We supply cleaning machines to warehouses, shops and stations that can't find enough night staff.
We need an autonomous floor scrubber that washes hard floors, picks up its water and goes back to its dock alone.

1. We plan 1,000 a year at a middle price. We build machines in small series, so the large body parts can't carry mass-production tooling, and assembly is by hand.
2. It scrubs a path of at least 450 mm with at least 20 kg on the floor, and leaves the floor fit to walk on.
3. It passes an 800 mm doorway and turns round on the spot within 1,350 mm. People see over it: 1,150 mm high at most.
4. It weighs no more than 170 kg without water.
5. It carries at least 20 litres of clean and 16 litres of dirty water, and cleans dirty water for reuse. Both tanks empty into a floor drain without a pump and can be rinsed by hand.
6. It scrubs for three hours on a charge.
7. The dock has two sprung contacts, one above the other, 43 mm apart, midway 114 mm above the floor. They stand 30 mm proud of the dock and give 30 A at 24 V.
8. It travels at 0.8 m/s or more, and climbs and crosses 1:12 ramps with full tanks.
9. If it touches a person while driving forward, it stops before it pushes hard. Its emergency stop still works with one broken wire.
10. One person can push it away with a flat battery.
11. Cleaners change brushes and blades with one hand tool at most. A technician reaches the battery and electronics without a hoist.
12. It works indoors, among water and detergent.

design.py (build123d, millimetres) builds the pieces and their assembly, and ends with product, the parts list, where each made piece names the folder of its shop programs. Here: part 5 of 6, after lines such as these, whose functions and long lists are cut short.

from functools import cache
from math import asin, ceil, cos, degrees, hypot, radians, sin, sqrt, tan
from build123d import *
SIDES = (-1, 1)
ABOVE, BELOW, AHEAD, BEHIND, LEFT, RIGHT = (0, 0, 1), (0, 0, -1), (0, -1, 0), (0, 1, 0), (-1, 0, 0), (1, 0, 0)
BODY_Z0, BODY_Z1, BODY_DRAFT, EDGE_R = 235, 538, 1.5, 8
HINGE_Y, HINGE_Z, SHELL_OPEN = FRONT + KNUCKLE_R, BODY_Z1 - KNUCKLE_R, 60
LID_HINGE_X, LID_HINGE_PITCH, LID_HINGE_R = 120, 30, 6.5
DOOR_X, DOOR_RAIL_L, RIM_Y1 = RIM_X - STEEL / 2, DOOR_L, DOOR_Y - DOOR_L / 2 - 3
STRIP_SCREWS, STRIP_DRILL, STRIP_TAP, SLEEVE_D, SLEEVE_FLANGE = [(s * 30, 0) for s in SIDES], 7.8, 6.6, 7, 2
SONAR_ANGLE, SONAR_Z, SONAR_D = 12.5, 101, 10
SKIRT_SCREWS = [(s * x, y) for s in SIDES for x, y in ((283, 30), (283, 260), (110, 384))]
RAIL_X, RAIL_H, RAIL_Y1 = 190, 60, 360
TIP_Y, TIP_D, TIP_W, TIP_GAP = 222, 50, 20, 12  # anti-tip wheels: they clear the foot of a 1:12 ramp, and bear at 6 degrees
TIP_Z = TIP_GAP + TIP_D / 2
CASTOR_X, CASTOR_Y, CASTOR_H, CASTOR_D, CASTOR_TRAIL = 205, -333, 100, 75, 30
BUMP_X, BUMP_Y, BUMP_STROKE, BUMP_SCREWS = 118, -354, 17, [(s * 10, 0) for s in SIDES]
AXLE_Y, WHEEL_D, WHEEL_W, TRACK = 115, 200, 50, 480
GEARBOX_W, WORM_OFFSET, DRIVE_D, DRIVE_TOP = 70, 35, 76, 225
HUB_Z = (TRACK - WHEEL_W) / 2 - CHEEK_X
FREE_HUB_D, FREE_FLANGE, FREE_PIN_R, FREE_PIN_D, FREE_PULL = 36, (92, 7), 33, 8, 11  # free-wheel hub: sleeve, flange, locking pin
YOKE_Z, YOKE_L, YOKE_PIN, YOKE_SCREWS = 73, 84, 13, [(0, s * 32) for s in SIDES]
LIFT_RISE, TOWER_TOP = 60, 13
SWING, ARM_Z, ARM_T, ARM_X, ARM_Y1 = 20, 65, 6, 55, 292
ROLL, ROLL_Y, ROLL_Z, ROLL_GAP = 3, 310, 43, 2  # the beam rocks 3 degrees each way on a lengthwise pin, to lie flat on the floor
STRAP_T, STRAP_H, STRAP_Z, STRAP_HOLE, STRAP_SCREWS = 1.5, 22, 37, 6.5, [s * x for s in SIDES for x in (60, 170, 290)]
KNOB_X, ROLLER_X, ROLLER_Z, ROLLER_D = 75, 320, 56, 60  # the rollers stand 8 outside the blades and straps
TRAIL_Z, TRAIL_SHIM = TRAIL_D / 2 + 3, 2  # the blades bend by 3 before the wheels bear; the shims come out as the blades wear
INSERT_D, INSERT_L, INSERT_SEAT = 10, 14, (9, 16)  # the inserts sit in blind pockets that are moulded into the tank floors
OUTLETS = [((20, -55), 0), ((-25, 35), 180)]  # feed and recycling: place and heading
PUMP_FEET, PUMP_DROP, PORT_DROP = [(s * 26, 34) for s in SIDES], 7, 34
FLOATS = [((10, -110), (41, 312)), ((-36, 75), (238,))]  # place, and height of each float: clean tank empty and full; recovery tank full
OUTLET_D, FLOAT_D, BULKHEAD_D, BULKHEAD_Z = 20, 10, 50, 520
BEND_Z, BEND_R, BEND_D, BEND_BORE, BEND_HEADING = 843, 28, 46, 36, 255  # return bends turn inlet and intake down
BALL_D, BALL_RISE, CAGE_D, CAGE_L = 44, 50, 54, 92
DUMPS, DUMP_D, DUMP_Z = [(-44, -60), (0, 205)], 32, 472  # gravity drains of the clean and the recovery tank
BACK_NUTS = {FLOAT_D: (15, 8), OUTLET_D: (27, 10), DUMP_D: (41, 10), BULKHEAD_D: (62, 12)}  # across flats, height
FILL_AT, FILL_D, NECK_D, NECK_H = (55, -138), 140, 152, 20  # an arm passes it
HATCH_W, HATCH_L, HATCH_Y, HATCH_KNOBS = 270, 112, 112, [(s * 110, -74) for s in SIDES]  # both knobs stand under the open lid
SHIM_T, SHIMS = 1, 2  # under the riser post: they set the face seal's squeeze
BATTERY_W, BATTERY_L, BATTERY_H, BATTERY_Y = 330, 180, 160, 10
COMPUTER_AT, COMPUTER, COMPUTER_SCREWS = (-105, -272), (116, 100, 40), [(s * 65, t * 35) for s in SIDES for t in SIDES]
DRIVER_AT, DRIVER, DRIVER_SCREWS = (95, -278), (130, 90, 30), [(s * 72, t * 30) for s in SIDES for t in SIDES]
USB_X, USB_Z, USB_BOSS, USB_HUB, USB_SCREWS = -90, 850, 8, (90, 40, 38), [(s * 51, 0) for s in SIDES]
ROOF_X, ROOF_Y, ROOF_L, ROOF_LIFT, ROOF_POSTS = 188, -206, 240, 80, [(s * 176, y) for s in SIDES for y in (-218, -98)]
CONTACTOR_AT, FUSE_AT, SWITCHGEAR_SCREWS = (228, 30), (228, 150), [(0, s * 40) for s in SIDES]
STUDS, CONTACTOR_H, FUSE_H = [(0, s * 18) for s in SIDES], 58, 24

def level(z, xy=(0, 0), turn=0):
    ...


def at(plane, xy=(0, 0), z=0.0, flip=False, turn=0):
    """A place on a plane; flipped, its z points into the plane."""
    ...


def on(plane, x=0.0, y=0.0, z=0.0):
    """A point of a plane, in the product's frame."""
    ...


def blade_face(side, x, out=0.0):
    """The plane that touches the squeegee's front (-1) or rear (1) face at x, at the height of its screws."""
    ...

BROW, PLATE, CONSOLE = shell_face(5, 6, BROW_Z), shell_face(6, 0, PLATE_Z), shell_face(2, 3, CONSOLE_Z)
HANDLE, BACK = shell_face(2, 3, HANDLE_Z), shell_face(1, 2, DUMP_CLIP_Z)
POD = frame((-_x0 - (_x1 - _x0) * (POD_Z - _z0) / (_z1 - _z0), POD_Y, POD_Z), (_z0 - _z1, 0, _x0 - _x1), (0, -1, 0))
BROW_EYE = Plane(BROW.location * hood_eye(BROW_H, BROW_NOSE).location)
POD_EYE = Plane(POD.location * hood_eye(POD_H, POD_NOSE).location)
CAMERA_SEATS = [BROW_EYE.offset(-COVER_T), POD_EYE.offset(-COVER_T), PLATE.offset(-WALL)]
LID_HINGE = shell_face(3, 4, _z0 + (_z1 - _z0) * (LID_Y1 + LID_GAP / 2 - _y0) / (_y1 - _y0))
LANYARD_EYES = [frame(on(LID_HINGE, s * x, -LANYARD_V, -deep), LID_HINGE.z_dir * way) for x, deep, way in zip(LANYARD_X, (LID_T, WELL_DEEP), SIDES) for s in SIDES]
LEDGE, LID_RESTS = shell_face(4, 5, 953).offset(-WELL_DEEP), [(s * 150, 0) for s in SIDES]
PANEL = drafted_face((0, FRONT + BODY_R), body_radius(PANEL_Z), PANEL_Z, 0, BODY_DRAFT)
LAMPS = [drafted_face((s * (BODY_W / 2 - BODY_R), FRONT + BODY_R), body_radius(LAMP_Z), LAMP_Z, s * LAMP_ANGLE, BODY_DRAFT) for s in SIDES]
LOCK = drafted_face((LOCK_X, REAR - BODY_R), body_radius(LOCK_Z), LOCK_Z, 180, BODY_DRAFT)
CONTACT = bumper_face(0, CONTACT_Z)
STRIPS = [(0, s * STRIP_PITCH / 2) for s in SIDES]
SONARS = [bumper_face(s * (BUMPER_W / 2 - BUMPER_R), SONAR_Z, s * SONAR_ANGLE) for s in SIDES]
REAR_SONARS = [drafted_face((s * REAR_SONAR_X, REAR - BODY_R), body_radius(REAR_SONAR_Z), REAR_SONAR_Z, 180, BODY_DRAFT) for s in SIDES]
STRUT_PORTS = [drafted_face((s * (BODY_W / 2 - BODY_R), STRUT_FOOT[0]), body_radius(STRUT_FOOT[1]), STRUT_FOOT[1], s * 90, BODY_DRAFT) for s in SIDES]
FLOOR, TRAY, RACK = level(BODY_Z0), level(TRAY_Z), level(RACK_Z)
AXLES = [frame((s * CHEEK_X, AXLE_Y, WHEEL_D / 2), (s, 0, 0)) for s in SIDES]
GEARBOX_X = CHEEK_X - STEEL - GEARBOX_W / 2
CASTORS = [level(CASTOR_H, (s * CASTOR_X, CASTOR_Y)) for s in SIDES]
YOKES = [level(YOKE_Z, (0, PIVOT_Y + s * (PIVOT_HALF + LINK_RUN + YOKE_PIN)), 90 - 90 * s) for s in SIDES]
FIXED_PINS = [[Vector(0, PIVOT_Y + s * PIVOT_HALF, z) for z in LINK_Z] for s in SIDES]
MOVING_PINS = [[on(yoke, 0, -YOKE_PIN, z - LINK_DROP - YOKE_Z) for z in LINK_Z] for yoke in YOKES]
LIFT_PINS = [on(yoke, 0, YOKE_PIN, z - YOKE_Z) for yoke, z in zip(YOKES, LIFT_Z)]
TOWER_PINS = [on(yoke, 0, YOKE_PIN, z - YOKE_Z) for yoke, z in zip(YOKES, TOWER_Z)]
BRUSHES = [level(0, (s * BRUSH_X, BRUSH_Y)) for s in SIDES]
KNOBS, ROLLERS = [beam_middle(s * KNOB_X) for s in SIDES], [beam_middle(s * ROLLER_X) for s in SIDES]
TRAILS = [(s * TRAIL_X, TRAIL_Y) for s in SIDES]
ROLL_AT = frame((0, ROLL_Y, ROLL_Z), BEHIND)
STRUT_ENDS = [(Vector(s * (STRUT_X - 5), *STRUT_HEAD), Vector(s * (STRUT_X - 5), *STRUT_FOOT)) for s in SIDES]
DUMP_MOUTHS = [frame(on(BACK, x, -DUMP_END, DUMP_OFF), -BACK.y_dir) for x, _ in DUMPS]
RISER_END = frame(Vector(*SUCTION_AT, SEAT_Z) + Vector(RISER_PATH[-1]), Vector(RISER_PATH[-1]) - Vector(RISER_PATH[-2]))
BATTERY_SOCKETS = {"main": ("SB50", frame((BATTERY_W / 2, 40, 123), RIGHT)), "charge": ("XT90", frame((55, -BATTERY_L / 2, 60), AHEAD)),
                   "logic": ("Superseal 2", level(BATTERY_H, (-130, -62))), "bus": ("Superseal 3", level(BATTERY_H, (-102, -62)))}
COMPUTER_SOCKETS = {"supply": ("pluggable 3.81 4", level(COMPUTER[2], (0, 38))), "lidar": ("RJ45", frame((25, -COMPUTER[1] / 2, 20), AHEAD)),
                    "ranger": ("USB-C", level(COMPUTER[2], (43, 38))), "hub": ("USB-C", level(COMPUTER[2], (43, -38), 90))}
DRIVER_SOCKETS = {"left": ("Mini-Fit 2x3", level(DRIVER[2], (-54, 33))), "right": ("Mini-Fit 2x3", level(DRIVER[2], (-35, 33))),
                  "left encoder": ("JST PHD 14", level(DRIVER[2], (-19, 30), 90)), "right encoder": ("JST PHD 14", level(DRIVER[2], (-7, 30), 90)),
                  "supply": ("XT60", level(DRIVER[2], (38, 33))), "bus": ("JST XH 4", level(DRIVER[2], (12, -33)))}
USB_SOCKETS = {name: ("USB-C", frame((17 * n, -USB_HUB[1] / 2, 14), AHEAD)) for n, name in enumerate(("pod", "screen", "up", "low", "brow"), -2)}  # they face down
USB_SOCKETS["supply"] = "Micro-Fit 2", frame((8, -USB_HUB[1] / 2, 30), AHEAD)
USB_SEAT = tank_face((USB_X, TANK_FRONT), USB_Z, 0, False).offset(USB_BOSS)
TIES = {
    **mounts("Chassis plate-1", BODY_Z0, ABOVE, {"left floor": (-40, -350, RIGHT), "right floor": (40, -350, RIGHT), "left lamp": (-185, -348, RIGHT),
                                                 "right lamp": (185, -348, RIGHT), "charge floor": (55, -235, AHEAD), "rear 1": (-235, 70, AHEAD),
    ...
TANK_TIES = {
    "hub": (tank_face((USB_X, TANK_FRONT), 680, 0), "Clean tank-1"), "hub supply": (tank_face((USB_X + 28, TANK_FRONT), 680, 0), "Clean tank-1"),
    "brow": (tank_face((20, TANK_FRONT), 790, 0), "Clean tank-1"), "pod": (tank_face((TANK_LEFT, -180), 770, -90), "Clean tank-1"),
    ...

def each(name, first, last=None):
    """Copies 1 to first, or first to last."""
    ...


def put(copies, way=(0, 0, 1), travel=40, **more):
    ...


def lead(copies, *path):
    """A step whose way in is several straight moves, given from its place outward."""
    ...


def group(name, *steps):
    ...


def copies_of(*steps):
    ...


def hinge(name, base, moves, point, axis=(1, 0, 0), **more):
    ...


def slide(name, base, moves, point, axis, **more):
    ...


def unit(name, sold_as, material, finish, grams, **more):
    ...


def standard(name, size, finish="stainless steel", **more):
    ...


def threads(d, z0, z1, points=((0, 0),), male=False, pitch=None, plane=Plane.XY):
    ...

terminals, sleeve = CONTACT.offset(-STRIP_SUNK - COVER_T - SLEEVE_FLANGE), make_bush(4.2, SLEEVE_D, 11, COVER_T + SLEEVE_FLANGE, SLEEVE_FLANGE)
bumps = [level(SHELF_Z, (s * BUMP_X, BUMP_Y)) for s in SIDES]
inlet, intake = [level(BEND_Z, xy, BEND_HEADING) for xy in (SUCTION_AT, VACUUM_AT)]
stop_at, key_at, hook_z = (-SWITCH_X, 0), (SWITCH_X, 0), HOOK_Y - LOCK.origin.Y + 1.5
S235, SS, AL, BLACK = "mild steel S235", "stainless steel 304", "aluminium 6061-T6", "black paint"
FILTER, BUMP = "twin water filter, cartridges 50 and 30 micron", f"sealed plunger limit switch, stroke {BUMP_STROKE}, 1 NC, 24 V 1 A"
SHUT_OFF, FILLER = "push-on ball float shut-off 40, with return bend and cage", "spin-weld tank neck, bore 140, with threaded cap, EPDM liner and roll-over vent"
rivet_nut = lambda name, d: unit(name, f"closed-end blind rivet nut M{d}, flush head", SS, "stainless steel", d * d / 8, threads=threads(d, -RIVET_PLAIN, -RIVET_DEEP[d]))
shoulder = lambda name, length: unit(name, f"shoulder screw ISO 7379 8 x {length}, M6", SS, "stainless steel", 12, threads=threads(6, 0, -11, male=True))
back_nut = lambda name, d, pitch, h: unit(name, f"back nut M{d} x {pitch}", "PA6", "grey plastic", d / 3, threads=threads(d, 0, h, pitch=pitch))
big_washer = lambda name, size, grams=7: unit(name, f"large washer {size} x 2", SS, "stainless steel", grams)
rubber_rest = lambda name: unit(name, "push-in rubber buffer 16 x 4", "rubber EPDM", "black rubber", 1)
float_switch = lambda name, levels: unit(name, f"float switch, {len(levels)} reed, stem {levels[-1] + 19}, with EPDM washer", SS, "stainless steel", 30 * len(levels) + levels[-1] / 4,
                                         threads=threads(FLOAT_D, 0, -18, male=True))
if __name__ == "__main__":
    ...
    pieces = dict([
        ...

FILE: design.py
        unit("Dump outlet", "flat tank outlet M32 with push-fit socket 25 and EPDM washer", "PP", "grey plastic", 12, threads=threads(DUMP_D, 0, -25, male=True, pitch=1.5)),
        unit("Dump elbow", "push-fit stem elbow 25 with hose tail 25", "PP", "grey plastic", 28),
        *[unit(f"{water} dump hose", f"drain hose 25 x 32, {length} long", "rubber EPDM", finish, grams)
          for water, length, finish, grams in (("Clean", 840, "blue rubber", 320), ("Dirty", 580, "black rubber", 220))],
        unit("Dump clip", "worm-drive hose clip DIN 3017 25-40 x 9", SS, "stainless steel", 17), unit("Dump plug", "expanding hose plug 25", "rubber EPDM", "yellow rubber", 20),
        unit("Hose holder", "snap-in pipe clip 32", "PP", "black plastic", 5),
        unit("Tank insert", "self-tapping threaded insert M6, 10 x 14", SS, "stainless steel", 5,
             threads=threads(6, 0, INSERT_L) + threads(INSERT_D, 0, INSERT_L, male=True, pitch=-1.5)),
        unit("USB hub boss", "spin-weld boss with M3 insert", "HDPE", "white plastic", 2, threads=threads(3, USB_BOSS, USB_BOSS - 7)),
        unit("Roof post", "hexagon spacer M4 x 80, male and female", "zinc steel", "zinc steel", 26, threads=threads(4, 0, -6, male=True) + threads(4, ROOF_LIFT, ROOF_LIFT - 10)),
        unit("Bulkhead", "tank connector M50 with push-fit socket 40 and EPDM washer", "PP", "grey plastic", 65, threads=threads(BULKHEAD_D, 0, -27, male=True, pitch=1.5)),
        unit("Filter head", FILTER, "PP", "blue plastic", 380), unit("Filter bowl", FILTER, "SAN", "clear", 120), unit("Filter cartridge", FILTER, "PP", "white plastic", 60),
        unit("Filter bag", "mesh filter bag with elastic cuff, 0.4 l", "fabric", "white fabric", 15), unit("Inlet bend", "push-fit return bend 40", "PP", "grey plastic", 62),
        unit("Air screen", SHUT_OFF, "PP", "black plastic", 88), unit("Float ball", SHUT_OFF, "PP", "white plastic", 9),  # the ball is hollow
        unit("Filler neck", FILLER, "HDPE", "white plastic", 70), unit("Filler cap", FILLER, "PP", "blue plastic", 115),
        float_switch("Low float", FLOATS[0][1]), float_switch("Full float", FLOATS[1][1]),

        standard("Bearing inner ring", "BEARING 6004", "steel"), standard("Bearing outer ring", "BEARING 6004", "steel"),
        unit("Shaft seal", "radial shaft seal 25 x 42 x 7", "rubber NBR", "black rubber", 10), unit("Key", "parallel key DIN 6885 A 6 x 6 x 32", SS, "stainless steel", 9),
        unit("Shaft circlip", "shaft circlip DIN 471 20 x 1.2, groove 19 x 1.3", "spring steel", "blackened spring steel", 1.3),
        unit("Bore circlip", "circlip DIN 472 42 x 1.75", "stainless spring steel 301", "stainless steel", 6, flexible=True),
        unit("Link bush", "flanged plain bush 10 x 12 x 7, flange 18, acetal", "acetal (POM)", "dark grey plastic", 0.6),  # the bushes run wet and must not swell
        unit("Swing bush", "flanged plain bush 20 x 23 x 11.5, flange 30, acetal", "acetal (POM)", "dark grey plastic", 2.2),
        unit("Strip sleeve", "flanged brass sleeve 4.2 x 7 x 4.5", "brass", "brass", 1.9),  # lug and strip are clamped metal to metal
        unit("Filter spacer", "spacer 6.4 x 13 x 3.5", "PC", "clear", 0.4), unit("Hatch spacer", "screw-retaining spacer M6, 13 x 3.5", "PC", "clear", 0.4),
        unit("Lanyard eye", "swaged eye M4 of a wire lanyard", SS, "stainless steel", 0.4),
        unit("Actuator sleeve", "spacer sleeve 10.2 x 15 x 19.5", "PA6", "white plastic", 2),
        unit("Buffer", "rubber buffer 30 x 45, tapped M8 at both ends", "rubber NR and steel", "black rubber", 70, threads=threads(8, 0, 12) + threads(8, 45, 33)),
        *[unit(name, f"pressure-sensitive safety edge 25 x 20, {length} long, self-adhesive, IP67, with 8k2 end resistor and M8 socket", "rubber EPDM", "black rubber", grams)
          for name, length, grams in (("Safety edge", 820, 200), ("Door safety edge", DOOR_RAIL_L, 65))],
        rubber_rest("Shell rest"), rubber_rest("Lid rest"),
        unit("Chassis grommet", "rubber grommet 25 x 30 x 5", "rubber EPDM", "black rubber", 4), unit("Blanking plug", "rubber blanking plug 16", "rubber EPDM", "black rubber", 2),
        *[unit(f"{place} grommet", "rubber grommet 25 x 30 x 3", "rubber EPDM", "black rubber", 3) for place in ("Tray", "Rack")],
        unit("Tie mount", "self-adhesive cable tie mount 19 x 19", "PA6", "white plastic", 1), unit("Tank tie mount", "weld-on cable tie mount 19 x 19", "HDPE", "white plastic", 1),
        *[rivet_nut(f"{place} rivet nut", d) for d, places in {4: ("Lanyard",), 5: ("Console", "Leaf", "Keeper", "Holder"), 6: ("Body", "Tray", "Top")}.items() for place in places],
        shoulder("Roller screw", 16), shoulder("Strut screw", 10), shoulder("Keeper pin", 10),
        back_nut("Lock nut", 19, 1, 4), back_nut("Switch nut", 22, 1.5, 6), back_nut("Nozzle nut", 10, 1, 5), back_nut("Sonar nut", SONAR_D, 1, 5),
        *[back_nut(f"{name} nut", d, pitch, BACK_NUTS[d][1]) for name, d, pitch in (("Float", FLOAT_D, 1), ("Strainer", OUTLET_D, 1.5), ("Dump", DUMP_D, 1.5), ("Bulkhead", BULKHEAD_D, 1.5))],
        unit("Wheel washer", "shaft end washer 8.4 x 30 x 4", SS, "stainless steel", 21), unit("Swing washer", "heavy washer DIN 6340 8.4 x 23 x 4", SS, "stainless steel", 11),
        *[big_washer(f"{place} washer", "6.4 x 20", 4.5) for place in ("Skirt", "Tank", "Pitch")],
        big_washer("Hub washer", "6.4 x 24"), big_washer("Shroud washer", "5.3 x 15", 2.4), big_washer("Support shim", "5.3 x 15", 2.4),
        unit("Wing screw", "wing screw DIN 316 M5 x 12", SS, "stainless steel", 6, threads=threads(5, 0, -12, male=True)),
        unit("Beam knob", "star knob 32, M8 x 20", "PA6", "yellow plastic", 22, threads=threads(8, 0, -20, male=True)),
        unit("Hatch knob", "star knob 32, M6 x 25", "PA6", "yellow plastic", 17, threads=threads(6, 0, -25, male=True)),
        # Screws that have no lock nut, on the wheels, hubs, motors, squeegee and bumper, come with a locking patch
        *[standard(name, size) for size, names in {
            "DIN6799 8": ("Link clip", "Actuator clip", "Hinge clip"), "CLINCH M3": ("Bracket nut",), "ISO4032 M8": ("Tip nut",),
            "ISO10511 M4": ("Contact panel nut",), "ISO7040 M5": ("Shroud nut",), "ISO7040 M8": ("Castor nut",),
            "ISO7040 M6": ("Keeper nut", "Strut nut"), "STANDOFF M3x10": ("Board standoff",), "STANDOFF M4x10": ("Pump standoff",), "STANDOFF M5x25": ("Vacuum standoff",),
            "TAPPING 3.5x13": ("Lamp screw",), "TAPPING 3.5x16": ("Hood screw",),
            "ISO4762 M4x20": ("Bump switch screw",), "ISO4762 M5x8": ("Lidar foot screw", "Battery screw", "Rack screw"), "ISO4762 M5x10": ("Switchgear screw", "Post screw"),
            "ISO4762 M5x12": ("Vacuum screw",), "ISO4762 M6x8": ("Roll stop screw",), "ISO4762 M6x12": ("Brush motor screw",), "ISO4762 M6x20": ("Body screw",),
            "ISO4762 M6x16": ("Hub screw", "Pitch screw"), "ISO4762 M8x10": ("Stop screw",), "ISO4762 M8x12": ("Yoke screw",), "ISO4762 M8x30": ("Housing screw",),
            "ISO7380 M3x6": ("Board screw", "Ranger screw", "Camera screw", "Unit screw"), "ISO7380 M3x8": ("Lidar screw", "Drop sensor screw", "USB hub screw"),
            "ISO7380 M4x6": ("Panel screw",), "ISO7380 M4x12": ("Lanyard screw",), "ISO7380 M4x10": ("Pump screw", "Strip screw", "Roof screw"),
            "ISO7380 M5x8": ("Door screw",), "ISO7380 M5x10": ("Hook screw", "Support screw"), "ISO7380 M5x12": ("Strap screw",),
            "ISO7380 M5x16": ("Console screw", "Leaf screw", "Shroud screw", "Holder screw"), "ISO7380 M5x18": ("Keeper screw",), "ISO7380 M6x25": ("Skirt screw", "Filter screw"),
            "ISO7380 M6x16": ("Handle screw", "Tray screw", "Tank screw", "Hatch rail screw", "Support bracket screw"),
            "ISO7380 M8x16": ("Hanger screw", "Buffer screw"), "ISO7380 M8x20": ("Wheel screw", "Swing screw", "Castor screw"),
        }.items() for name in names],
        standard("Eye screw", "ISO7380 M3x6", "blackened steel"), standard("Plate screw", "ISO7380 M3x12", "blackened steel"),
        standard("Contact panel screw", "ISO7380 M4x12", "blackened steel"), standard("Panel insert", "INSERT M4x4", "brass"),
    ])

    # ------------------------------------------------------------ order of assembly
    LEFT_RIGHT = ((1, -1, "left"), (2, 1, "right"))
    RAMS, YOKE_SIDES = (["Actuator-1", "Actuator rod-1"], ["Rear actuator-1", "Rear actuator rod-1"]), (each("Yoke side", 2), each("Rear yoke side", 2))
    ties = {name: (f"{piece}-{n}", *table[name]) for piece, table in (("Tie mount", TIES), ("Tank tie mount", TANK_TIES)) for n, name in enumerate(table, 1)}
    ties_on = lambda copy: [tie for tie, _, carrier in ties.values() if carrier == copy]
    tie_steps = lambda copy: [put(tie, plane.z_dir) for tie, plane, carrier in ties.values() if carrier == copy]

    def drive_steps(n, s):
        out, inward = (s, 0, 0), (-s, 0, 0)
        bearing = lambda k: [f"Bearing inner ring-{k}", f"Bearing outer ring-{k}"]
        return [put([f"Gearmotor-{n}", f"Gearmotor output-{n}"], BELOW, 290),
                group(f"axle {n}", put(f"Wheel shaft-{n}"), put(bearing(2 * n), inward, 125), put(f"Bearing spacer-{n}", inward, 110), put(bearing(2 * n - 1), inward, 95),
                      put(f"Shaft circlip-{n}", inward, 85), put(f"Axle housing-{n}", inward, 135), put(f"Bore circlip-{n}", out, 75), put(f"Shaft seal-{n}", out, 70),
                      put(each("Key", 2 * n - 1, 2 * n), BEHIND)),
                put(f"@axle {n}", out, 120), put(each("Housing screw", 4 * n - 3, 4 * n), out),
                put([f"Wheel hub-{n}", f"Wheel pin-{n}", f"Wheel centre-{n}", f"Tyre-{n}"], out, 95), put(f"Wheel washer-{n}", out), put(f"Wheel screw-{n}", out)]

    def lift_steps(k):
        """Pins, links and actuator of the deck (0) or the squeegee (1)."""
        steps = [put(each("Link pin", 4 * k + 1, 4 * k + 2), (1, 0, 0), 85)]
        for n in range(4 * k + 1, 4 * k + 5):
            out = (1 - 2 * (n % 2), 0, 0)
            steps += [group(f"link {n}", put(f"Link-{n}"), put(each("Link bush", 2 * n - 1, 2 * n), -Vector(out), 12)), put(f"@link {n}", out, 14)]
        return steps + [put(each("Link clip", 8 * k + 1, 8 * k + 8), AHEAD, 15),
                        put(RAMS[k], ABOVE, 300), put(each("Actuator sleeve", 4 * k + 1, 4 * k + 4), YOKES[k].y_dir),
                        put(each("Actuator pin", 2 * k + 1, 2 * k + 2), (1, 0, 0), 78), put(each("Actuator clip", 4 * k + 1, 4 * k + 4), AHEAD, 15)]

    bracket_nuts = {"Brow bracket-1": each("Bracket nut", 4), "Camera bracket-1": each("Bracket nut", 5, 6), "Camera bracket-2": each("Bracket nut", 7, 8)}
    lanyard_steps = lambda first: [put(each(f"Lanyard {part}", first, first + 1), LANYARD_EYES[first].z_dir) for part in ("rivet nut", "eye", "screw")]

    def camera_steps(n, bracket, way_out):
        back = -CAMERA_SEATS[n - 1].z_dir
        return [group(f"camera {n}", put(bracket), put(bracket_nuts[bracket], back, 12), put(f"Camera-{n}", -back), put(each("Camera screw", 2 * n - 1, 2 * n), back, 12)),
                lead(f"@camera {n}", back * 20, way_out)]

    chassis_steps = [
        put("Chassis plate-1"), put(each("Pivot plate", 2), BELOW),  # reamed in line before cheeks and rails stand in the reamer's way
        put(each("Cheek", 2), BELOW), put("Castor beam-1", BELOW), put(each("Rail", 2), BELOW, 190),

        put(["Tower-1", "Rear tower-1"] + each("Strut lug", 2) + each("Hinge stay", 2)), put(each("Chassis grommet", 2) + ties_on("Chassis plate-1")), put(ties_on("Castor beam-1"), AHEAD, 70),
        *[put([f"Castor plate-{n}", f"Castor fork-{n}", f"Castor wheel-{n}"], BELOW) for n in (1, 2)], put(each("Castor screw", 8), BELOW, 21), put(each("Castor nut", 8)),
        group("deck yoke", put("Yoke base-1"), put(YOKE_SIDES[0]), put(each("Link pin", 3, 4), (1, 0, 0), 85)), put("@deck yoke", BELOW, 120), *lift_steps(0),
        put(each("Deck spring", 2), BELOW, 30),
        group("swing", put("Swing arm-1"), put("Swing boss-1", BELOW), put("Swing bush-1", BELOW), put("Swing bush-2"), put("Swing pin-1", BELOW, 50),
              group("squeegee yoke", put("Yoke base-2"), put(YOKE_SIDES[1]), put(each("Stop screw", 2), BELOW)), put("@squeegee yoke"), put("Swing washer-1", travel=90), put("Swing screw-1", travel=110),
              put(each("Link pin", 7, 8), (1, 0, 0), 85),
              group("roll", put("Pitch bracket-1"), put("Swing boss-2", AHEAD), put("Swing bush-3", AHEAD), put(["Swing bush-4", *each("Roll stop screw", 2)], BEHIND),
                    put("Roll pivot-1", AHEAD, 50), put("Beam holder-1", BEHIND), put("Swing washer-2", BEHIND), put("Swing screw-2", BEHIND)),
              put("@roll", BEHIND, 80), *[put(each(f"Pitch {part}", 2 * n - 1, 2 * n), (s, 0, 0)) for n, s, _ in LEFT_RIGHT for part in ("washer", "screw")]),
        put("@swing", BELOW, 120), *lift_steps(1),
        *[step for n, s, _ in LEFT_RIGHT for step in drive_steps(n, s)],
        *[put(f"Tip {part}-{n}", (way * s, 0, 0)) for n, s, _ in LEFT_RIGHT for part, way in (("wheel", -1), ("screw", -1), ("nut", 1))],
        group("deck", put("Deck plate-1"), put(["Nozzle elbow-1", "Nozzle tee-1"]), *[put([f"Brush motor-{n}", f"Brush shaft-{n}"], travel=50) for n in (1, 2)],
              put(each("Brush motor screw", 8) + each("Nozzle nut", 2), BELOW), put("Splash shroud-1", BELOW),
              put(each("Shroud washer", 4), BELOW), put(each("Shroud screw", 4), BELOW), put(each("Shroud nut", 4)),
              put(each("Brush hub", 2), BELOW), put(each("Hub washer", 2), BELOW), put(each("Hub screw", 2), BELOW)),
        put("@deck", BELOW, 270), put(each("Yoke screw", 2), BELOW),
        group("lidar", put("Lidar bracket-1"), put("Lidar-1"), put(each("Lidar screw", 2), BELOW)), put("@lidar", AHEAD, 90), put(each("Lidar foot screw", 4)),
        *[put([f"Bump switch-{n}", f"Bump plunger-{n}"], AHEAD, 60) for n in (1, 2)], put(each("Bump switch screw", 4)),
        group("bumper", put("Rim-1"), put(["Left hanger-1", "Right hanger-1"]), put(each("Bumper post", 2), BEHIND), put("Rim web-1", BEHIND),
              *tie_steps("Left hanger-1"), *tie_steps("Right hanger-1"),
              put("Safety edge-1", AHEAD, 180), put("Bumper-1", travel=150), put(each("Buffer", 4)), put(each("Hanger screw", 4), BELOW),
              group("contacts", put("Contact panel-1"), put(each("Charging strip", 2), CONTACT.z_dir),
                    put(each("Strip sleeve", 4), -CONTACT.z_dir), put(each("Strip screw", 4), -CONTACT.z_dir)),
              put("@contacts", CONTACT.z_dir), put(each("Contact panel screw", 4), CONTACT.z_dir), put(each("Contact panel nut", 4), -CONTACT.z_dir),
              put(each("Sensor pocket", 2), -CONTACT.z_dir), put(each("Drop sensor", 2), CONTACT.z_dir), put(each("Drop sensor screw", 4), -CONTACT.z_dir),
              *[put(f"{name}-{n}", p.z_dir * way) for n, p in enumerate(SONARS, 1) for name, way in (("Sonar", 1), ("Sonar nut", -1))]),
        put("@bumper", AHEAD, 430), put(each("Buffer screw", 4)),
        put(["Battery-1", "Contactor-1", "Main fuse-1"], travel=170), put(each("Battery screw", 4), travel=200), put(each("Switchgear screw", 4) + ties_on("Battery-1")),
        *[put(copy) for copy in each("Post shim", SHIMS)],
        group("riser", put("Riser post-1"), put("Riser rib-1", BEHIND), put("Riser pipe-1", BELOW), put("Face seal-1"),
              put("Hose cuff-1", RISER_END.z_dir), put("Cuff clip-1", RISER_END.z_dir)),
        put("@riser", travel=170), put(each("Post screw", 2)),
        group("rack", put("Electronics rack-1"), put(each("Board standoff", 9), BELOW), put(["Computer-1", "Traction driver-1", "Control board-1", "Power board-1"]),
              put(each("Unit screw", 8) + each("Board screw", 9) + ["Rack grommet-1"] + ties_on("Computer-1")), *tie_steps("Electronics rack-1")),
        put("@rack", travel=170), put(each("Rack screw", 4) + each("Roof post", 4)), put("Rack roof-1"), put(each("Roof screw", 4))]
    body_steps = group(
        "body", put("Lower body-1"), put(each("Shell rest", 4)), put(each("Body rivet nut", 10), BELOW),
        *[step for (n, _, side), p in zip(LEFT_RIGHT, LAMPS) for step in (
            put(f"{side.title()} lens-1", p.z_dir), put(f"Lamp board-{n}", -p.z_dir), lead(each("Lamp bar", 2 * n - 1, 2 * n), p.z_dir * -110, (0, 0, 240)),
            put(each("Lamp screw", 2 * n - 1, 2 * n), -p.z_dir))],
        group("panel", put("Central panel-1"), put(each("Panel insert", 2) + ["Ranger pane-1"], -PANEL.z_dir)), put("@panel", PANEL.z_dir),
        group("ranger", put("Ranger bracket-1"), put("Ranger-1", PANEL.z_dir), put(each("Ranger screw", 2), -PANEL.z_dir)),
        put("@ranger", -PANEL.z_dir), put(each("Panel screw", 2), -PANEL.z_dir),
        *[put(each(name, 3, 4), REAR_SONARS[0].z_dir * way) for name, way in (("Sonar", 1), ("Sonar nut", -1))],
        put(["Lock barrel-1", "Lock plug-1"], LOCK.z_dir, 65), put("Lock nut-1", -LOCK.z_dir, 60))
    tray_steps = group(
        "tray", put("Tank tray-1"), put(each("Tray rib", 2)), put(each("Pump standoff", 6) + each("Vacuum standoff", 3) + each("Tray grommet", 2)), put(ties_on("Tank tray-1"), BELOW),
        group("clean tank", put("Clean tank-1"), put(each("Tank insert", 4), BELOW), put(each("Top rivet nut", 4) + ["Filler neck-1"]), *tie_steps("Clean tank-1"),
              put(each("USB hub boss", 2), USB_SEAT.z_dir)),
        group("recovery tank", put("Recovery tank-1"), put(each("Tank insert", 5, 8), BELOW), put(each("Top rivet nut", 5, 8)), *tie_steps("Recovery tank-1")),
        put("@clean tank"), put("@recovery tank"), put(each("Tank washer", 8), BELOW), put(each("Tank screw", 8), BELOW),
        put("USB hub-1", USB_SEAT.z_dir), put(each("USB hub screw", 2), USB_SEAT.z_dir),
        *[lead(copy, (0, 0, 28), (mouth[0] - x, mouth[1] - y, 0), (0, 0, 370)) for copy, (x, y) in zip(each("Dump outlet", 2) + each("Strainer", 2), DUMPS + [xy for xy, _ in OUTLETS])
          for mouth in [FILL_AT if y < 0 else (-70, HATCH_Y)]],
        put([*each("Bulkhead", 2), "Low float-1", "Full float-1"], travel=400),
        put(each("Strainer nut", 2) + each("Dump nut", 2) + each("Float nut", 2) + each("Bulkhead nut", 2), BELOW),
        group("fan", put("Vacuum motor-1"), put("Face seal-2")), put("@fan", BELOW), put(each("Vacuum screw", 3), BELOW, 20),
        group("exhaust", put("Exhaust hose-1"), put("Hose clip-1", AHEAD)), put("@exhaust", BEHIND),
        put(each("Standpipe", 2), travel=360), group("inlet", put("Inlet bend-1"), put("Filter bag-1", BELOW)),
        *[lead(copies, (0, 0, 24), (-25 * s, 0, 0), (0, 15, 0), (0, 0, 240)) for s, copies in zip(SIDES, ("@inlet", ["Air screen-1", "Float ball-1"]))],
        put(["Hatch gasket-1", *each("Hatch spacer", 2)]), put("Hatch cover-1"),  # gasket and spacers come bonded to the cover
        put("Hatch rail-1"), put(each("Hatch rail screw", 2) + each("Hatch knob", 2)),
        group("filter", put(["Filter head-1", *each("Filter bowl", 2), *each("Filter cartridge", 2)]), put("Filter gasket-1", BELOW, 175)),
        put(each("Filter spacer", 4)), put("@filter", travel=175), put(each("Filter screw", 4) + ["Filler cap-1"]),
        put(each("Elbow", 2) + each("Dump elbow", 2) + each("Pump", 2) + ["Water valve-1"], BELOW), put(each("Pump screw", 6), BELOW))
    dump_hoses = ["Clean dump hose-1", "Dirty dump hose-1"]
    lid_steps = group("lid", put("Lid-1"), put(each("Leaf rivet nut", 4), LID_HINGE.z_dir), *lanyard_steps(1))
    shell_steps = group(
        "shell", put("Upper shell-1"), put(each("Tray rivet nut", 8) + each("Keeper rivet nut", 2), BELOW), put(each("Console rivet nut", 4), CONSOLE.z_dir),
        put(each("Leaf rivet nut", 5, 8), LID_HINGE.z_dir), put(each("Lid rest", 2), LEDGE.z_dir, 15),
        *lanyard_steps(3),  # these two eyes are screwed down once the lid is on and stands open
        group("brow", put("Brow-1"), put("Camera pane-1", -BROW_EYE.z_dir), *camera_steps(1, "Brow bracket-1", BROW.z_dir * -60), put(each("Eye screw", 4), BROW_EYE.z_dir)),
        put("@brow", BROW.z_dir), lead(each("Hood screw", 4), BROW.z_dir * -150, (0, 0, 260)),
        group("pod", put("Side pod-1"), put("Camera pane-2", -POD_EYE.z_dir), *camera_steps(2, "Camera bracket-1", POD.z_dir * -60), put(each("Eye screw", 5, 6), POD_EYE.z_dir)),
        put("@pod", POD.z_dir), lead(each("Hood screw", 5, 6), POD.z_dir * -150, (0, 0, 220)),
        group("camera plate", put("Camera plate-1"), put("Camera pane-3", -PLATE.z_dir)), put("@camera plate", PLATE.z_dir),
        *camera_steps(3, "Camera bracket-2", (0, 280, 500)), put(each("Plate screw", 2), PLATE.z_dir),
        *[put(each(name, 2), BACK.z_dir) for name in ("Holder rivet nut", "Hose holder", "Holder screw")],
        group("handle", put("Handle-1"), put(each("Handle foot", 2), -HANDLE.z_dir)), put("@handle", HANDLE.z_dir),
        *[lead(f"Handle backing-{n}", HANDLE.z_dir * -200, (-60 * s, 0, 0), (0, 0, -300)) for n, s, _ in LEFT_RIGHT], put(each("Handle screw", 4), HANDLE.z_dir),
        # The tray is wired on the bench. Its leads are plugged to the console before that goes on, and to hub and hoods through the tank hatch.
        tray_steps, put("@tray", BELOW, 440), put(each("Tray screw", 8), BELOW),
        group("console", put("Console-1"), put("Screen-1", CONSOLE.z_dir), put(["Stop button body-1", "Stop button head-1"], CONSOLE.z_dir),
              put(["Key switch body-1", "Key switch lock-1"], CONSOLE.z_dir), put(each("Switch nut", 2), -CONSOLE.z_dir),
              put(["Stop button contacts-1", "Key switch contacts-1"], -CONSOLE.z_dir)),
        lead("@console", CONSOLE.z_dir * 50, (0, -60, 160)), put(each("Console screw", 4), CONSOLE.z_dir),
        *[step for n, copy in enumerate(dump_hoses, 1) for step in (
            group(f"dump {n}", put(copy), put(f"Dump clip-{n}", AHEAD), put(f"Dump plug-{n}", DUMP_MOUTHS[0].z_dir)), put(f"@dump {n}", BEHIND, 480))],
        put("Keeper-1", BELOW), put(each("Keeper screw", 2), BELOW), put("Keeper pin-1", BEHIND), put("Keeper nut-1", AHEAD),
        *[step for n, s, _ in LEFT_RIGHT for step in (
            put([f"Gas spring tube-{n}", f"Gas spring rod-{n}"] + ["Gas spring lock-1"] * (s < 0), BELOW), put(f"Strut screw-{n}", (-s, 0, 0), 25), put(f"Strut nut-{n}", (s, 0, 0)))])
    squeegee_steps = group(
        "squeegee", put("Squeegee beam-1"), put("Front blade-1", AHEAD), put("Front strap-1", AHEAD), put("Rear blade-1", BEHIND), put("Rear strap-1", BEHIND),
        *[put(f"{name}-{n}", blade_face(side, x).z_dir, 20) for name, side in (("Strap screw", -1), ("Wing screw", 1)) for n, x in enumerate(STRAP_SCREWS, 1)],
        put(each("Wall roller", 2)), put(each("Roller screw", 2)), put(each("Support bracket", 2)), put(each("Support bracket screw", 4)), put(each("Support shim", 4), BELOW),
        *[put([f"Support fork-{n}", f"Support wheel-{n}"], BELOW) for n in (1, 2)], put(each("Support screw", 4), BELOW), put(each("Beam knob", 2)))
    order = [*chassis_steps,
             group("bodywork", body_steps, put("@body"), shell_steps, put("@shell", travel=320),
                   put("Lock hook-1", BELOW, 300, turn={"at": list(LOCK.origin), "axis": list(-LOCK.z_dir), "angle": 90}),
                   lead("Hook screw-1", LOCK.z_dir * -20, (0, 0, -260)),
                   # Pins and clips go in on the bench with the shell standing open, in plain view; their ways are given with it shut
                   *[lead(f"Hinge pin-{n}", (-94 * s, 0, 0), (0, 38, 0), (0, 0, -300)) for n, s, _ in LEFT_RIGHT], lead(each("Hinge clip", 4), (0, 0, -40), (0, 36, 0), (0, 0, -270))),
             lead("@bodywork", (0, 0, 234), (0, -30, 0), (0, 0, 80)),  # hooked over the stays, then lowered into their forks
             # The gas springs' feet are screwed on through the body's sides, with the shell open and the springs at full length
             *[step for (n, s, _), p in zip(LEFT_RIGHT, STRUT_PORTS) for step in (put(f"Strut screw-{n + 2}", (s, 0, 0), 100), put(f"Blanking plug-{n}", p.z_dir))],
             put(each("Body screw", 4), BELOW, 240),
             put("Rear skirt-1", BEHIND, 420), *[lead(f"Skirt {part}-{n}", (0, 0, -110), (x / 5, y / 5 + 20, 0)) for n, (x, y) in enumerate(SKIRT_SCREWS, 1) for part in ("washer", "screw")],
             lid_steps, put("@lid", travel=100), *[put([f"Fixed leaf-{n}", f"Moving leaf-{n}"], LID_HINGE.z_dir) for n in (1, 2)], put(each("Leaf screw", 8), LID_HINGE.z_dir),
             *[put([f"Brush back-{n}", f"Bristles-{n}", f"Brush clip-{n}"], BELOW) for n in (1, 2)],
             *[step for n, s, _ in LEFT_RIGHT for step in (
                 group(f"door {n}", put(f"Door rail-{n}"), put(f"Deck door-{n}"), put(f"Door safety edge-{n}", (s, 0, 0))),
                 put(f"@door {n}", (s, 0, 0)), put(each("Door screw", 2 * n - 1, 2 * n), (s, 0, 0)))],
             squeegee_steps, put("@squeegee", BEHIND, 120), put("Hose cuff-2")]  # it slides into its slots, and the knobs are then tightened

    # ------------------------------------------------------------ bodies and joints
    lid = copies_of(lid_steps) + each("Moving leaf", 2) + each("Leaf screw", 4)
    apart = ["Float ball-1", "Gas spring lock-1", "Stop button head-1", "Key switch lock-1", *each("Gas spring tube", 2), *each("Gas spring rod", 2),
             *each("Wall roller", 2), *each("Support wheel", 2)]
    bodies = {
        "chassis": ["Chassis plate-1"],
        "shell": [c for c in copies_of(shell_steps) if c not in apart] + each("Fixed leaf", 2) + each("Leaf screw", 5, 8),
        "lid": lid, "latch": ["Lock plug-1", "Lock hook-1", "Hook screw-1"], "stop button": ["Stop button head-1"], "key": ["Key switch lock-1"], "float ball": ["Float ball-1"],
        "deck": ["Deck plate-1", "Splash shroud-1", "Nozzle elbow-1", "Nozzle tee-1", *each("Nozzle nut", 2), *each("Shroud screw", 4), *each("Shroud washer", 4),
                 *each("Shroud nut", 4), *each("Yoke screw", 2), *each("Brush motor", 2), *each("Brush motor screw", 8)],
        "squeegee carrier": ["Swing pin-1", "Swing washer-1", "Swing screw-1", *each("Stop screw", 2)],
        "squeegee arm": ["Swing arm-1", "Pitch bracket-1", *each("Swing boss", 2), *each("Swing bush", 4), *each("Pitch washer", 4), *each("Pitch screw", 4), *each("Roll stop screw", 2)],
        "squeegee": [c for c in copies_of(squeegee_steps) if c not in apart] + ["Beam holder-1", "Roll pivot-1", "Swing washer-2", "Swing screw-2", "Hose cuff-2"]}
    joints, loops, drives = [], [], []
    for k, (tool, carrier) in enumerate((("deck", "deck"), ("squeegee", "squeegee carrier"))):
        bodies[carrier] += [f"Yoke base-{k + 1}", *YOKE_SIDES[k], *each("Link pin", 4 * k + 3, 4 * k + 4), *each("Link clip", 8 * k + 5, 8 * k + 8),
                            f"Actuator pin-{2 * k + 2}", *each("Actuator sleeve", 4 * k + 3, 4 * k + 4), *each("Actuator clip", 4 * k + 3, 4 * k + 4)]
        for n, link_name in enumerate(f"{tool} {height} {side} link" for height in ("lower", "upper") for side in ("left", "right")):
            bodies[link_name] = [f"Link-{4 * k + n + 1}", *each("Link bush", 8 * k + 2 * n + 1, 8 * k + 2 * n + 2)]
            joints.append(hinge(link_name, "chassis", link_name, FIXED_PINS[k][n // 2]))
            if n:
                loops.append({"between": [link_name, carrier], "at": list(MOVING_PINS[k][n // 2]), "axis": [1, 0, 0]})
            else:
                joints.append(hinge(f"{tool} level", link_name, carrier, MOVING_PINS[k][0]))
        bodies |= {f"{tool} actuator": RAMS[k][:1], f"{tool} rod": RAMS[k][1:]}
        joints += [hinge(f"{tool} actuator", "chassis", f"{tool} actuator", TOWER_PINS[k]), slide(f"{tool} lift", f"{tool} actuator", f"{tool} rod", LIFT_PINS[k], ABOVE, range=[0, LIFT_RISE])]
        loops.append({"between": [f"{tool} rod", carrier], "at": list(LIFT_PINS[k]), "axis": [1, 0, 0]})
        drives.append({"joint": f"{tool} lift", "by": RAMS[k], "rated": 750, "peak": 900, "speed": 10, "brake": True})
    joints += [hinge("squeegee swing", "squeegee carrier", "squeegee arm", YOKES[1].origin, ABOVE, range=[-SWING, SWING]),
               hinge("squeegee roll", "squeegee arm", "squeegee", ROLL_AT.origin, BEHIND, range=[-ROLL, ROLL], after={"squeegee lift": LIFT_RISE}),  # lowered, the floor sets it
               hinge("latch", "chassis", "latch", LOCK.origin, -LOCK.z_dir, range=[0, 90], holds_by=["Lock barrel-1", "Lock plug-1"]),
               hinge("shell", "chassis", "shell", (0, HINGE_Y, HINGE_Z), range=[0, SHELL_OPEN], after={"latch": 90}, holds_by=["Gas spring tube-1", "Gas spring rod-1"]),
               hinge("lid", "shell", "lid", on(LID_HINGE, z=LID_HINGE_R), (-1, 0, 0), range=[0, 90], holds_by=["Fixed leaf-1", "Moving leaf-1"]),
               slide("stop button", "shell", "stop button", on(CONSOLE, *stop_at), -CONSOLE.z_dir, range=[0, 5]),
               slide("float ball", "shell", "float ball", on(intake, 2 * BEND_R), ABOVE, range=[0, BALL_RISE], holds_by="load"),
               hinge("key", "shell", "key", on(CONSOLE, *key_at), CONSOLE.z_dir, range=[-90, 0])]
    for n, s, side in LEFT_RIGHT:
        head, foot = STRUT_ENDS[n - 1]
        one = lambda *names: [f"{name}-{n}" for name in names]
        bodies |= {f"{side} wheel": one("Wheel shaft", "Gearmotor output", "Shaft circlip", "Wheel hub", "Wheel centre", "Tyre", "Wheel washer", "Wheel screw")
                   + each("Key", 2 * n - 1, 2 * n) + each("Bearing inner ring", 2 * n - 1, 2 * n),
                   f"{side} brush": one("Brush shaft", "Brush hub", "Hub washer", "Hub screw", "Brush back", "Bristles", "Brush clip"),
                   f"{side} castor": one("Castor fork"), f"{side} castor wheel": one("Castor wheel"), f"{side} support wheel": one("Support wheel"), f"{side} tip wheel": one("Tip wheel"),
                   f"{side} wall roller": one("Wall roller"), f"{side} bump plunger": one("Bump plunger"), f"{side} strut": one("Gas spring tube"),
                   f"{side} strut rod": one("Gas spring rod") + ["Gas spring lock-1"] * (s < 0),
                   f"{side} wheel pin": one("Wheel pin")}
        joints += [hinge(f"{side} wheel", "chassis", f"{side} wheel", AXLES[n - 1].origin), hinge(f"{side} brush", "deck", f"{side} brush", on(BRUSHES[n - 1], z=YOKE_Z), (0, 0, -s)),
                   hinge(f"{side} castor", "chassis", f"{side} castor", CASTORS[n - 1].origin, ABOVE),
                   hinge(f"{side} castor wheel", f"{side} castor", f"{side} castor wheel", (s * CASTOR_X, CASTOR_Y + CASTOR_TRAIL, CASTOR_D / 2)),
                   hinge(f"{side} support wheel", "squeegee", f"{side} support wheel", (*TRAILS[n - 1], TRAIL_Z)),
                   hinge(f"{side} wall roller", "squeegee", f"{side} wall roller", (*ROLLERS[n - 1], ROLLER_Z), ABOVE),
                   hinge(f"{side} tip wheel", "chassis", f"{side} tip wheel", (s * RAIL_X, TIP_Y, TIP_Z)),
                   slide(f"{side} wheel pin", f"{side} wheel", f"{side} wheel pin", on(AXLES[n - 1], 0, FREE_PIN_R, HUB_Z + WHEEL_W), (s, 0, 0), range=[0, FREE_PULL],
                         holds_by=one("Wheel hub", "Wheel pin")),
                   slide(f"{side} bump plunger", "chassis", f"{side} bump plunger", on(bumps[n - 1], 0, -34, 8), BEHIND, range=[0, BUMP_STROKE]),
                   hinge(f"{side} strut", "shell", f"{side} strut", head), slide(f"{side} strut rod", f"{side} strut", f"{side} strut rod", foot, (foot - head).normalized())]
        loops.append({"between": [f"{side} strut rod", "chassis"], "at": list(foot), "axis": [1, 0, 0]})
        drives += [{"joint": f"{side} wheel", "by": one("Gearmotor", "Gearmotor output"), "rated": 15, "peak": 30, "speed": 573, "brake": True},
                   {"joint": f"{side} brush", "by": one("Brush motor", "Brush shaft"), "rated": 4.5, "peak": 9, "speed": 1620}]

    to = lambda copies, other, how: [[c, other, how] for c in copies]
    pairs = lambda a, b, how: [[x, y, how] for x, y in zip(a, b)]
    joins = [
        # MIG fillet welds on the chassis, rim, doors, handle, tray, yokes, swing arm and pitch bracket; TIG on the riser
        *to(["Castor beam-1", *each("Rail", 2), *each("Cheek", 2), *each("Pivot plate", 2), "Tower-1", "Rear tower-1", *each("Strut lug", 2), *each("Hinge stay", 2)], "Chassis plate-1", "weld"),
        *to(each("Rail", 2), "Castor beam-1", "weld"), *pairs(each("Rail", 2), each("Cheek", 2), "weld"), *to(["Left hanger-1", "Right hanger-1", "Rim web-1", *each("Bumper post", 2)], "Rim-1", "weld"),
        *pairs(each("Deck door", 2), each("Door rail", 2), "weld"), *to(each("Handle foot", 2), "Handle-1", "weld"), *to(each("Tray rib", 2), "Tank tray-1", "weld"),
        *to(YOKE_SIDES[0], "Yoke base-1", "weld"), *to(YOKE_SIDES[1], "Yoke base-2", "weld"), *pairs(each("Swing boss", 2), ["Swing arm-1", "Pitch bracket-1"], "weld"),
        *to(each("Bumper post", 2), "Rim web-1", "weld"), *to(["Riser pipe-1", "Riser rib-1"], "Riser post-1", "weld"),
        # Bushes, lip seals and rubber rests are sold oversize for these bores and are drawn as fitted; standoffs and nuts are clinched
        *[[f"Bearing inner ring-{n}", f"Wheel shaft-{(n + 1) // 2}", "press"] for n in range(1, 5)], *pairs(each("Shaft seal", 2), each("Axle housing", 2), "press"),
        *pairs(each("Shaft circlip", 2), each("Wheel shaft", 2), "snap"),  # spread with pliers and let into the groove
        *pairs(each("Brush clip", 2), each("Brush hub", 2), "snap"), *[[nut, bracket, "press"] for bracket, nuts in bracket_nuts.items() for nut in nuts],
        *to(["Riser pipe-1", "Cuff clip-1"], "Hose cuff-1", "clamp"), ["Hose cuff-2", "Squeegee beam-1", "press"],  # it pulls off by hand
        *[join for name in ("Dump elbow", "Dump clip", "Hose holder") for join in pairs(each(name, 2), dump_hoses, "clamp")], *pairs(each("Dump plug", 2), dump_hoses, "press"),
        *to(["Vacuum motor-1", "Hose clip-1"], "Exhaust hose-1", "clamp"),
        *[[f"Link bush-{n}", f"Link-{(n + 1) // 2}", "press"] for n in range(1, 17)], *[[f"Swing bush-{n}", f"Swing boss-{(n + 1) // 2}", "press"] for n in range(1, 5)],
        *to(each("Board standoff", 9), "Electronics rack-1", "press"), *to(each("Pump standoff", 6) + each("Vacuum standoff", 3), "Tank tray-1", "press"),
        *pairs(["Safety edge-1", *each("Door safety edge", 2)], ["Rim-1", *each("Door rail", 2)], "glue"),  # by their acrylic foam tape, after coating
        # Inserts are set hot, the screen has its own clips, and the push-fit sockets, air screen and stem elbows grip with their own rings
        *to(each("Panel insert", 2), "Central panel-1", "press"), *to(each("Shell rest", 4), "Lower body-1", "press"), *to(each("Lid rest", 2), "Upper shell-1", "press"),
        ["Screen-1", "Console-1", "press"], *pairs(["Air screen-1", "Inlet bend-1"], each("Standpipe", 2), "press"), ["Filter bag-1", "Inlet bend-1", "press"],
        *pairs(["Standpipe-2", "Standpipe-1"], each("Bulkhead", 2), "press"), *pairs(each("Elbow", 2) + each("Dump elbow", 2), each("Strainer", 2) + each("Dump outlet", 2), "press"),
        *to(each("Tray rivet nut", 8) + each("Keeper rivet nut", 2) + each("Console rivet nut", 4) + each("Leaf rivet nut", 5, 8) + each("Lanyard rivet nut", 3, 4), "Upper shell-1", "crimp"),
        *to(each("Leaf rivet nut", 4) + each("Lanyard rivet nut", 2), "Lid-1", "crimp"), *to(each("Body rivet nut", 10), "Lower body-1", "crimp"),
        *to(each("Holder rivet nut", 2), "Upper shell-1", "crimp"), *to(each("Blanking plug", 2), "Lower body-1", "press"),
        *to(each("Top rivet nut", 4), "Clean tank-1", "crimp"), *to(each("Top rivet nut", 5, 8), "Recovery tank-1", "crimp"),
        *to(["Filler neck-1", *each("USB hub boss", 2)], "Clean tank-1", "weld"),  # spin welds
        *pairs(each("Camera pane", 3) + ["Ranger pane-1"], ["Brow-1", "Side pod-1", "Camera plate-1", "Central panel-1"], "glue"), *to(each("Sensor pocket", 2), "Bumper-1", "glue"),
        *pairs(each("Face seal", 2) + ["Hatch gasket-1"], ["Riser post-1", "Vacuum motor-1", "Hatch cover-1"], "glue"), *to(each("Hatch spacer", 2), "Hatch cover-1", "glue"),
        *[[tie, carrier, "glue" if name in TIES else "weld"] for name, (tie, _, carrier) in ties.items()]]  # hot-plate welds on the tanks

    # ------------------------------------------------------------ wiring and hoses
    # Main rail, 24 V, 42 A with everything at full power on the rated slope: battery, 50 A fuse, contactor, power board (Battery lead, Fuse link).
    #   30 A fuse, traction driver (Traction supply): both wheel motors, 8 A each on the slope and 16 A peak, and their brakes (motor cables); encoders and Hall sensors (encoder cables).
    #   15 A fuse and switch: vacuum motor, rated 12.5 A; 5 A fuse and three switches: two pumps 0.8 A and the valve 0.2 A (Tray power).
    #   10 A fuse, switch and shunt each: brush motors, rated 6.3 A (Deck); 5 A fuse and a bridge each: actuators 2 A (Deck, Squeegee lift).
    # Logic rail, 24 V 2 A: the battery's fused outlet (Logic supply), 3 A fuse, key switch (Shell signals), control board.
    #   Computer 1.2 A (Computer lead); from it the lidar (Lidar cable) and the ranger. USB hub 0.5 A (Shell signals); from it three cameras and the screen (USB cables).
    #   Lamps, and on 5 V the safety edges, bump switches, drop sensors and sonars (Front, Rear); float switches (Shell signals).
    # The stop button has two channels of opposite polarity; the control board reads both, and drops the contactor if they differ.
    #   RUN feeds the contactor's coil, 0.17 A (Shell signals, Board link, Contactor coil): open, it cuts all drives and sets the brakes.
    #   ENABLE grounds the traction driver's safe-torque-off input (Shell signals, Board link, Driver bus): open, it stops the wheels and sets the brakes.
    # CAN joins computer, both boards, traction driver and battery (Battery bus), which reports its charge and the dock's voltage. The dock charges with 30 A (Charge lead).
    #   Computer and traction driver stand at the ends of the bus and terminate it.
    # Usual scrubbing takes 480 W, for 3 hours: brushes 2 x 100 (3 N m on a wet floor), vacuum motor pulsed down to 165, travel 58, logic 45, pumps and valve 12.
    # Full suction on a rough floor takes 745 W, for 1.9 hours.
    # The studs of fuse and contactor have their nuts and caps
    def pins(copy, ref):
        return {"board": copy, "ref": ref}

    def end(copy, by, point, out, **more):
        return {"on": copy, "by": by, "at": list(point), "out": list(out), **more}

    def socket(copy, name):
        seat, table = {"Computer-1": (at(RACK, COMPUTER_AT), COMPUTER_SOCKETS), "Traction driver-1": (at(RACK, DRIVER_AT), DRIVER_SOCKETS),
                       "Battery-1": (at(FLOOR, (0, BATTERY_Y)), BATTERY_SOCKETS), "USB hub-1": (at(USB_SEAT), USB_SOCKETS)}[copy]
        mouth = Plane(seat * table[name][1].location)
        return end(copy, table[name][0], mouth.origin, mouth.z_dir, row=list(mouth.x_dir), keyed="length and label")

    def harness(name, after, ends, runs, cover=None, forks=None, bundle=4, **contents):
        """A run names ends, ties and forks in turn, each followed by the free length to the next and the points that it is led through."""
        holds = {stop: {"tie": tie, "at": list(on(plane, z=5.2 + bundle / 2)), "along": list(plane.x_dir)}
                 for stop, (tie, plane, _) in ties.items() if any(stop in run for run in runs)}
        holds |= {stop: {"at": list(point), "along": list(along)} for stop, (point, along) in (forks or {}).items()}
        runs = [[list(item) if isinstance(item, tuple) else item for item in run] for run in runs]
        return {"name": name, "after": after, "ends": ends, "holds": holds, "runs": [{"via": run, "cover": cover} if cover else run for run in runs], **contents}

    def pair(nets, a, b, size, amps, colours=("red", "black")):
        """Wires between the pins (end, pin, pin ...) of two ends."""
        return [[net, f"{a[0]}.{p}", f"{b[0]}.{q}", f"{size} {colour}", amps] for net, p, q, colour in zip(nets, a[1:], b[1:], colours)]

    def ready_made(name, after, kind, d, a, b, *way, **more):
        return harness(name, after, {"a": a, "b": b}, [["a", *way, "b"]], bundle=d, cables=[{"kind": kind, "d": d, "from": "a", "to": "b", **more}])

    def usb(name, after, a, b, *way, amps=0.4):
        return ready_made(name, after, "USB cable", 4, a, b, *way, amps=amps)

    def hose(name, after, a, b, *way):
        return ready_made(name, after, "PU hose 8x5", 8, a, b, *way)

    def port(copy, seat, x, z=PUMP_DROP - PORT_DROP):
        return end(copy, "fitting", on(seat, x, 0, z), (seat.x_dir * x).normalized())

    def back_of(copy, seat, deep):
        return end(copy, "USB-C", on(seat, z=-deep), -seat.z_dir, row=list(seat.x_dir))

    CONTROL, POWER, CAN = "Control board-1", "Power board-1", ("yellow", "green")
    FEEDBACK = {"+5V": "brown", "0V": "white", "A": "green", "/A": "yellow", "B": "grey", "/B": "pink", "INDEX": "blue", "/INDEX": "red",
                "HALL_U": "black", "HALL_0V": "violet", "HALL_V": "grey-pink", "HALL_W": "red-blue", "SCREEN": "clear"}
    later = lambda plug, step="@bodywork": plug | {"after": step}
    angled = lambda plug, way: plug | {"exit": list(way)}
    edge_plug = lambda copy, mouth, way: angled(end(copy, "M8 3", mouth.origin, mouth.z_dir), way)
    harnesses = [
        harness("Battery lead", "Rack screw-1",
                {"bat": socket("Battery-1", "main"), "fuse": end("Main fuse-1", "ring M6", on(level(BODY_Z0, FUSE_AT), *STUDS[1], FUSE_H + 3), RIGHT, row=list(ABOVE)),
                 "sw": end("Contactor-1", "ring M6", on(level(BODY_Z0, CONTACTOR_AT), *STUDS[0], CONTACTOR_H + 3), AHEAD, row=list(ABOVE)), "pcb": pins(POWER, "J1")},
                [["bat", 32, "y1", 160, (262, 42, 385), "y2", 51, "main", 63, "pcb"], ["y1", 190, (268, 105, 315), (268, 160, 275), "fuse"], ["sw", 180, (230, -22, 325), (222, 12, 392), "y2"]],
                forks={"y1": ((228, 50, 358), RIGHT), "y2": ((172, 18, 410), (1, 0.4, 0))}, bundle=12,
                wires=[["BAT+", "bat.1", "fuse.1", "AWG8 silicone red", 42], ["GND", "bat.2", "pcb.1", "AWG8 silicone black", 42], ["+24V", "sw.1", "pcb.2", "AWG8 silicone red", 42]]),
        harness("Fuse link", "Switchgear screw-1",
                {"a": end("Main fuse-1", "ring M6", on(level(BODY_Z0, FUSE_AT), *STUDS[0], FUSE_H + 3), AHEAD, row=list(ABOVE)),
                 "b": end("Contactor-1", "ring M6", on(level(BODY_Z0, CONTACTOR_AT), *STUDS[1], CONTACTOR_H + 3), BEHIND, row=list(ABOVE))},
                [["a", 75, "b"]], wires=[["FUSED+", "a.1", "b.1", "AWG8 silicone red", 42]]),
        harness("Charge lead", "Battery screw-1",
                {"bat": socket("Battery-1", "charge"),
                 **{name: end(f"Strip screw-{n}", "ring M4", on(terminals, STRIP_SCREWS[1][0], y), RIGHT, row=list(-CONTACT.z_dir))
                    for name, n, (_, y) in zip(("minus", "plus"), (2, 4), STRIPS)}},
                [["bat", 160, (55, -150, 270), "charge floor", 250, (68, -290, 262), (72, -312, 232), (76, -315, 150), "charge shelf", 31, "y", 45, "plus"], ["y", 48, "minus"]],
                forks={"y": ((74, -384, 115), (-0.5, -1, 0))}, bundle=9,
                wires=[["CHARGE+", "plus.1", "bat.2", "6 mm2 silicone red", 30], ["GND", "minus.1", "bat.1", "6 mm2 silicone black", 30]]),
        harness("Logic supply", "Rack screw-1", {"a": socket("Battery-1", "logic"), "b": pins(CONTROL, "J1")}, [["a", 100, (-130, -80, 460), "b"]],
                wires=pair(("BAT", "GND"), ("a", 2, 1), ("b", 1, 2), "AWG18", 2)),
        harness("Contactor coil", "Rack screw-1", {"a": pins(POWER, "J7"), "b": end("Contactor-1", "spade 4.8", on(level(BODY_Z0, CONTACTOR_AT), -21, 0, 30), LEFT, row=list(BEHIND), pitch=10)},
                [["a", 155, (185, -125, 440), "coil", 180, (190, -50, 280), (180, 15, 266), "b"]], "twisted", wires=pair(("RUN", "COIL"), ("a", 1, 2), ("b", 1, 2), "AWG22", 0.17, ("orange", "blue"))),
        harness("Traction supply", "Board screw-1", {"a": pins(POWER, "J2"), "b": socket("Traction driver-1", "supply")}, [["a", 90, (122, -222, 475), "b"]],
                wires=pair(("TRACTION+", "GND"), ("a", 2, 1), ("b", 2, 1), "AWG12 silicone", 16)),
        harness("Driver bus", "Board screw-1", {"a": pins(POWER, "J9"), "b": socket("Traction driver-1", "bus")}, [["a", 150, (100, -220, 462), (105, -285, 465), "b"]], "twisted",
                wires=pair(("GND", "CANH", "CANL", "ENABLE"), ("a", *range(1, 5)), ("b", *range(1, 5)), "AWG24", 0.05, ("black", *CAN, "violet"))),
        harness("Battery bus", "Rack screw-1", {"a": pins(CONTROL, "J6"), "b": socket("Battery-1", "bus")}, [["a", 95, (-103, -80, 450), "b"]], "twisted",
                wires=pair(("GND", "CANH", "CANL"), ("a", 1, 2, 3), ("b", 1, 2, 3), "AWG22", 0.05, ("black", *CAN))),
        harness("Board link", "Board screw-1", {"a": pins(CONTROL, "J3"), "b": pins(POWER, "J8")}, [["a", 105, (-20, -145, 458), "b"]], "twisted",
                wires=pair(("GND", "CANH", "CANL", "ENABLE", "RUN", "COIL"), ("a", *range(1, 7)), ("b", *range(1, 7)), "AWG24", 0.17, ("black", *CAN, "violet", "orange", "blue"))),

        harness("Computer lead", "Board screw-1", {"a": pins(CONTROL, "J2"), "b": socket("Computer-1", "supply")}, [["a", 110, (-105, -210, 480), "b"]], "twisted",
                wires=pair(("+24V", "GND"), ("a", 1, 2), ("b", 1, 2), "AWG22", 1.2) + pair(("CANH", "CANL"), ("a", 3, 4), ("b", 3, 4), "AWG24", 0.05, CAN)),
        *[harness(f"{side.title()} motor cable", "Rack screw-1",
                  {"a": end(f"Gearmotor-{n}", "lead", (s * (GEARBOX_X + 6 - DRIVE_D / 2), AXLE_Y + WORM_OFFSET, 288), (-s, 0, 0), pitch=0), "b": socket("Traction driver-1", side)},
                  [["a", 230 + 14 * s, (s * 25 - 12, 148, 315), (s * 11 - 19, 125, 398), f"{side} motor", 170, f"{side} lane", 218 - 3 * s, (s * 10 - 15, -195, 440), (s * 12 + 27, -234 + 4 * s, 478), "b"]],
                  "braid", bundle=8,
                  wires=pair("UVW", ("a", 1, 2, 3), ("b", 1, 2, 3), "AWG16 silicone", 8, ("yellow", "green", "blue")) + pair(("BRAKE+", "BRAKE-"), ("a", 4, 5), ("b", 4, 5), "AWG24", 0.4))
          for n, s, side in LEFT_RIGHT],
        # Six twisted pairs in a screen, whose drain wire is grounded at the driver
        *[ready_made(f"{side.title()} encoder cable", "Rack screw-1", "6x2x0.08 screened cable", 4.3,
                     end(f"Gearmotor-{n}", "lead", (s * (GEARBOX_X + 9 - DRIVE_D / 2), AXLE_Y + WORM_OFFSET, 315), (-s, 0, 0), pitch=0), socket("Traction driver-1", f"{side} encoder"),
                     173 + 12 * s, (s * 49 - 3, 143, 350), (s * 47 - 5, 120, 398), f"{side} encoder 1", *way, f"{side} encoder 2", 245, (76 + 10 * s, -125, 445), (82 + 6 * s, -215, 470),
                     cores=[[net, str(pin), str(pin), colour, 0.1] for pin, (net, colour) in enumerate(FEEDBACK.items(), 1)])
          for (n, s, side), way in zip(LEFT_RIGHT, ((190, (0, 15, 420)), (115,)))],
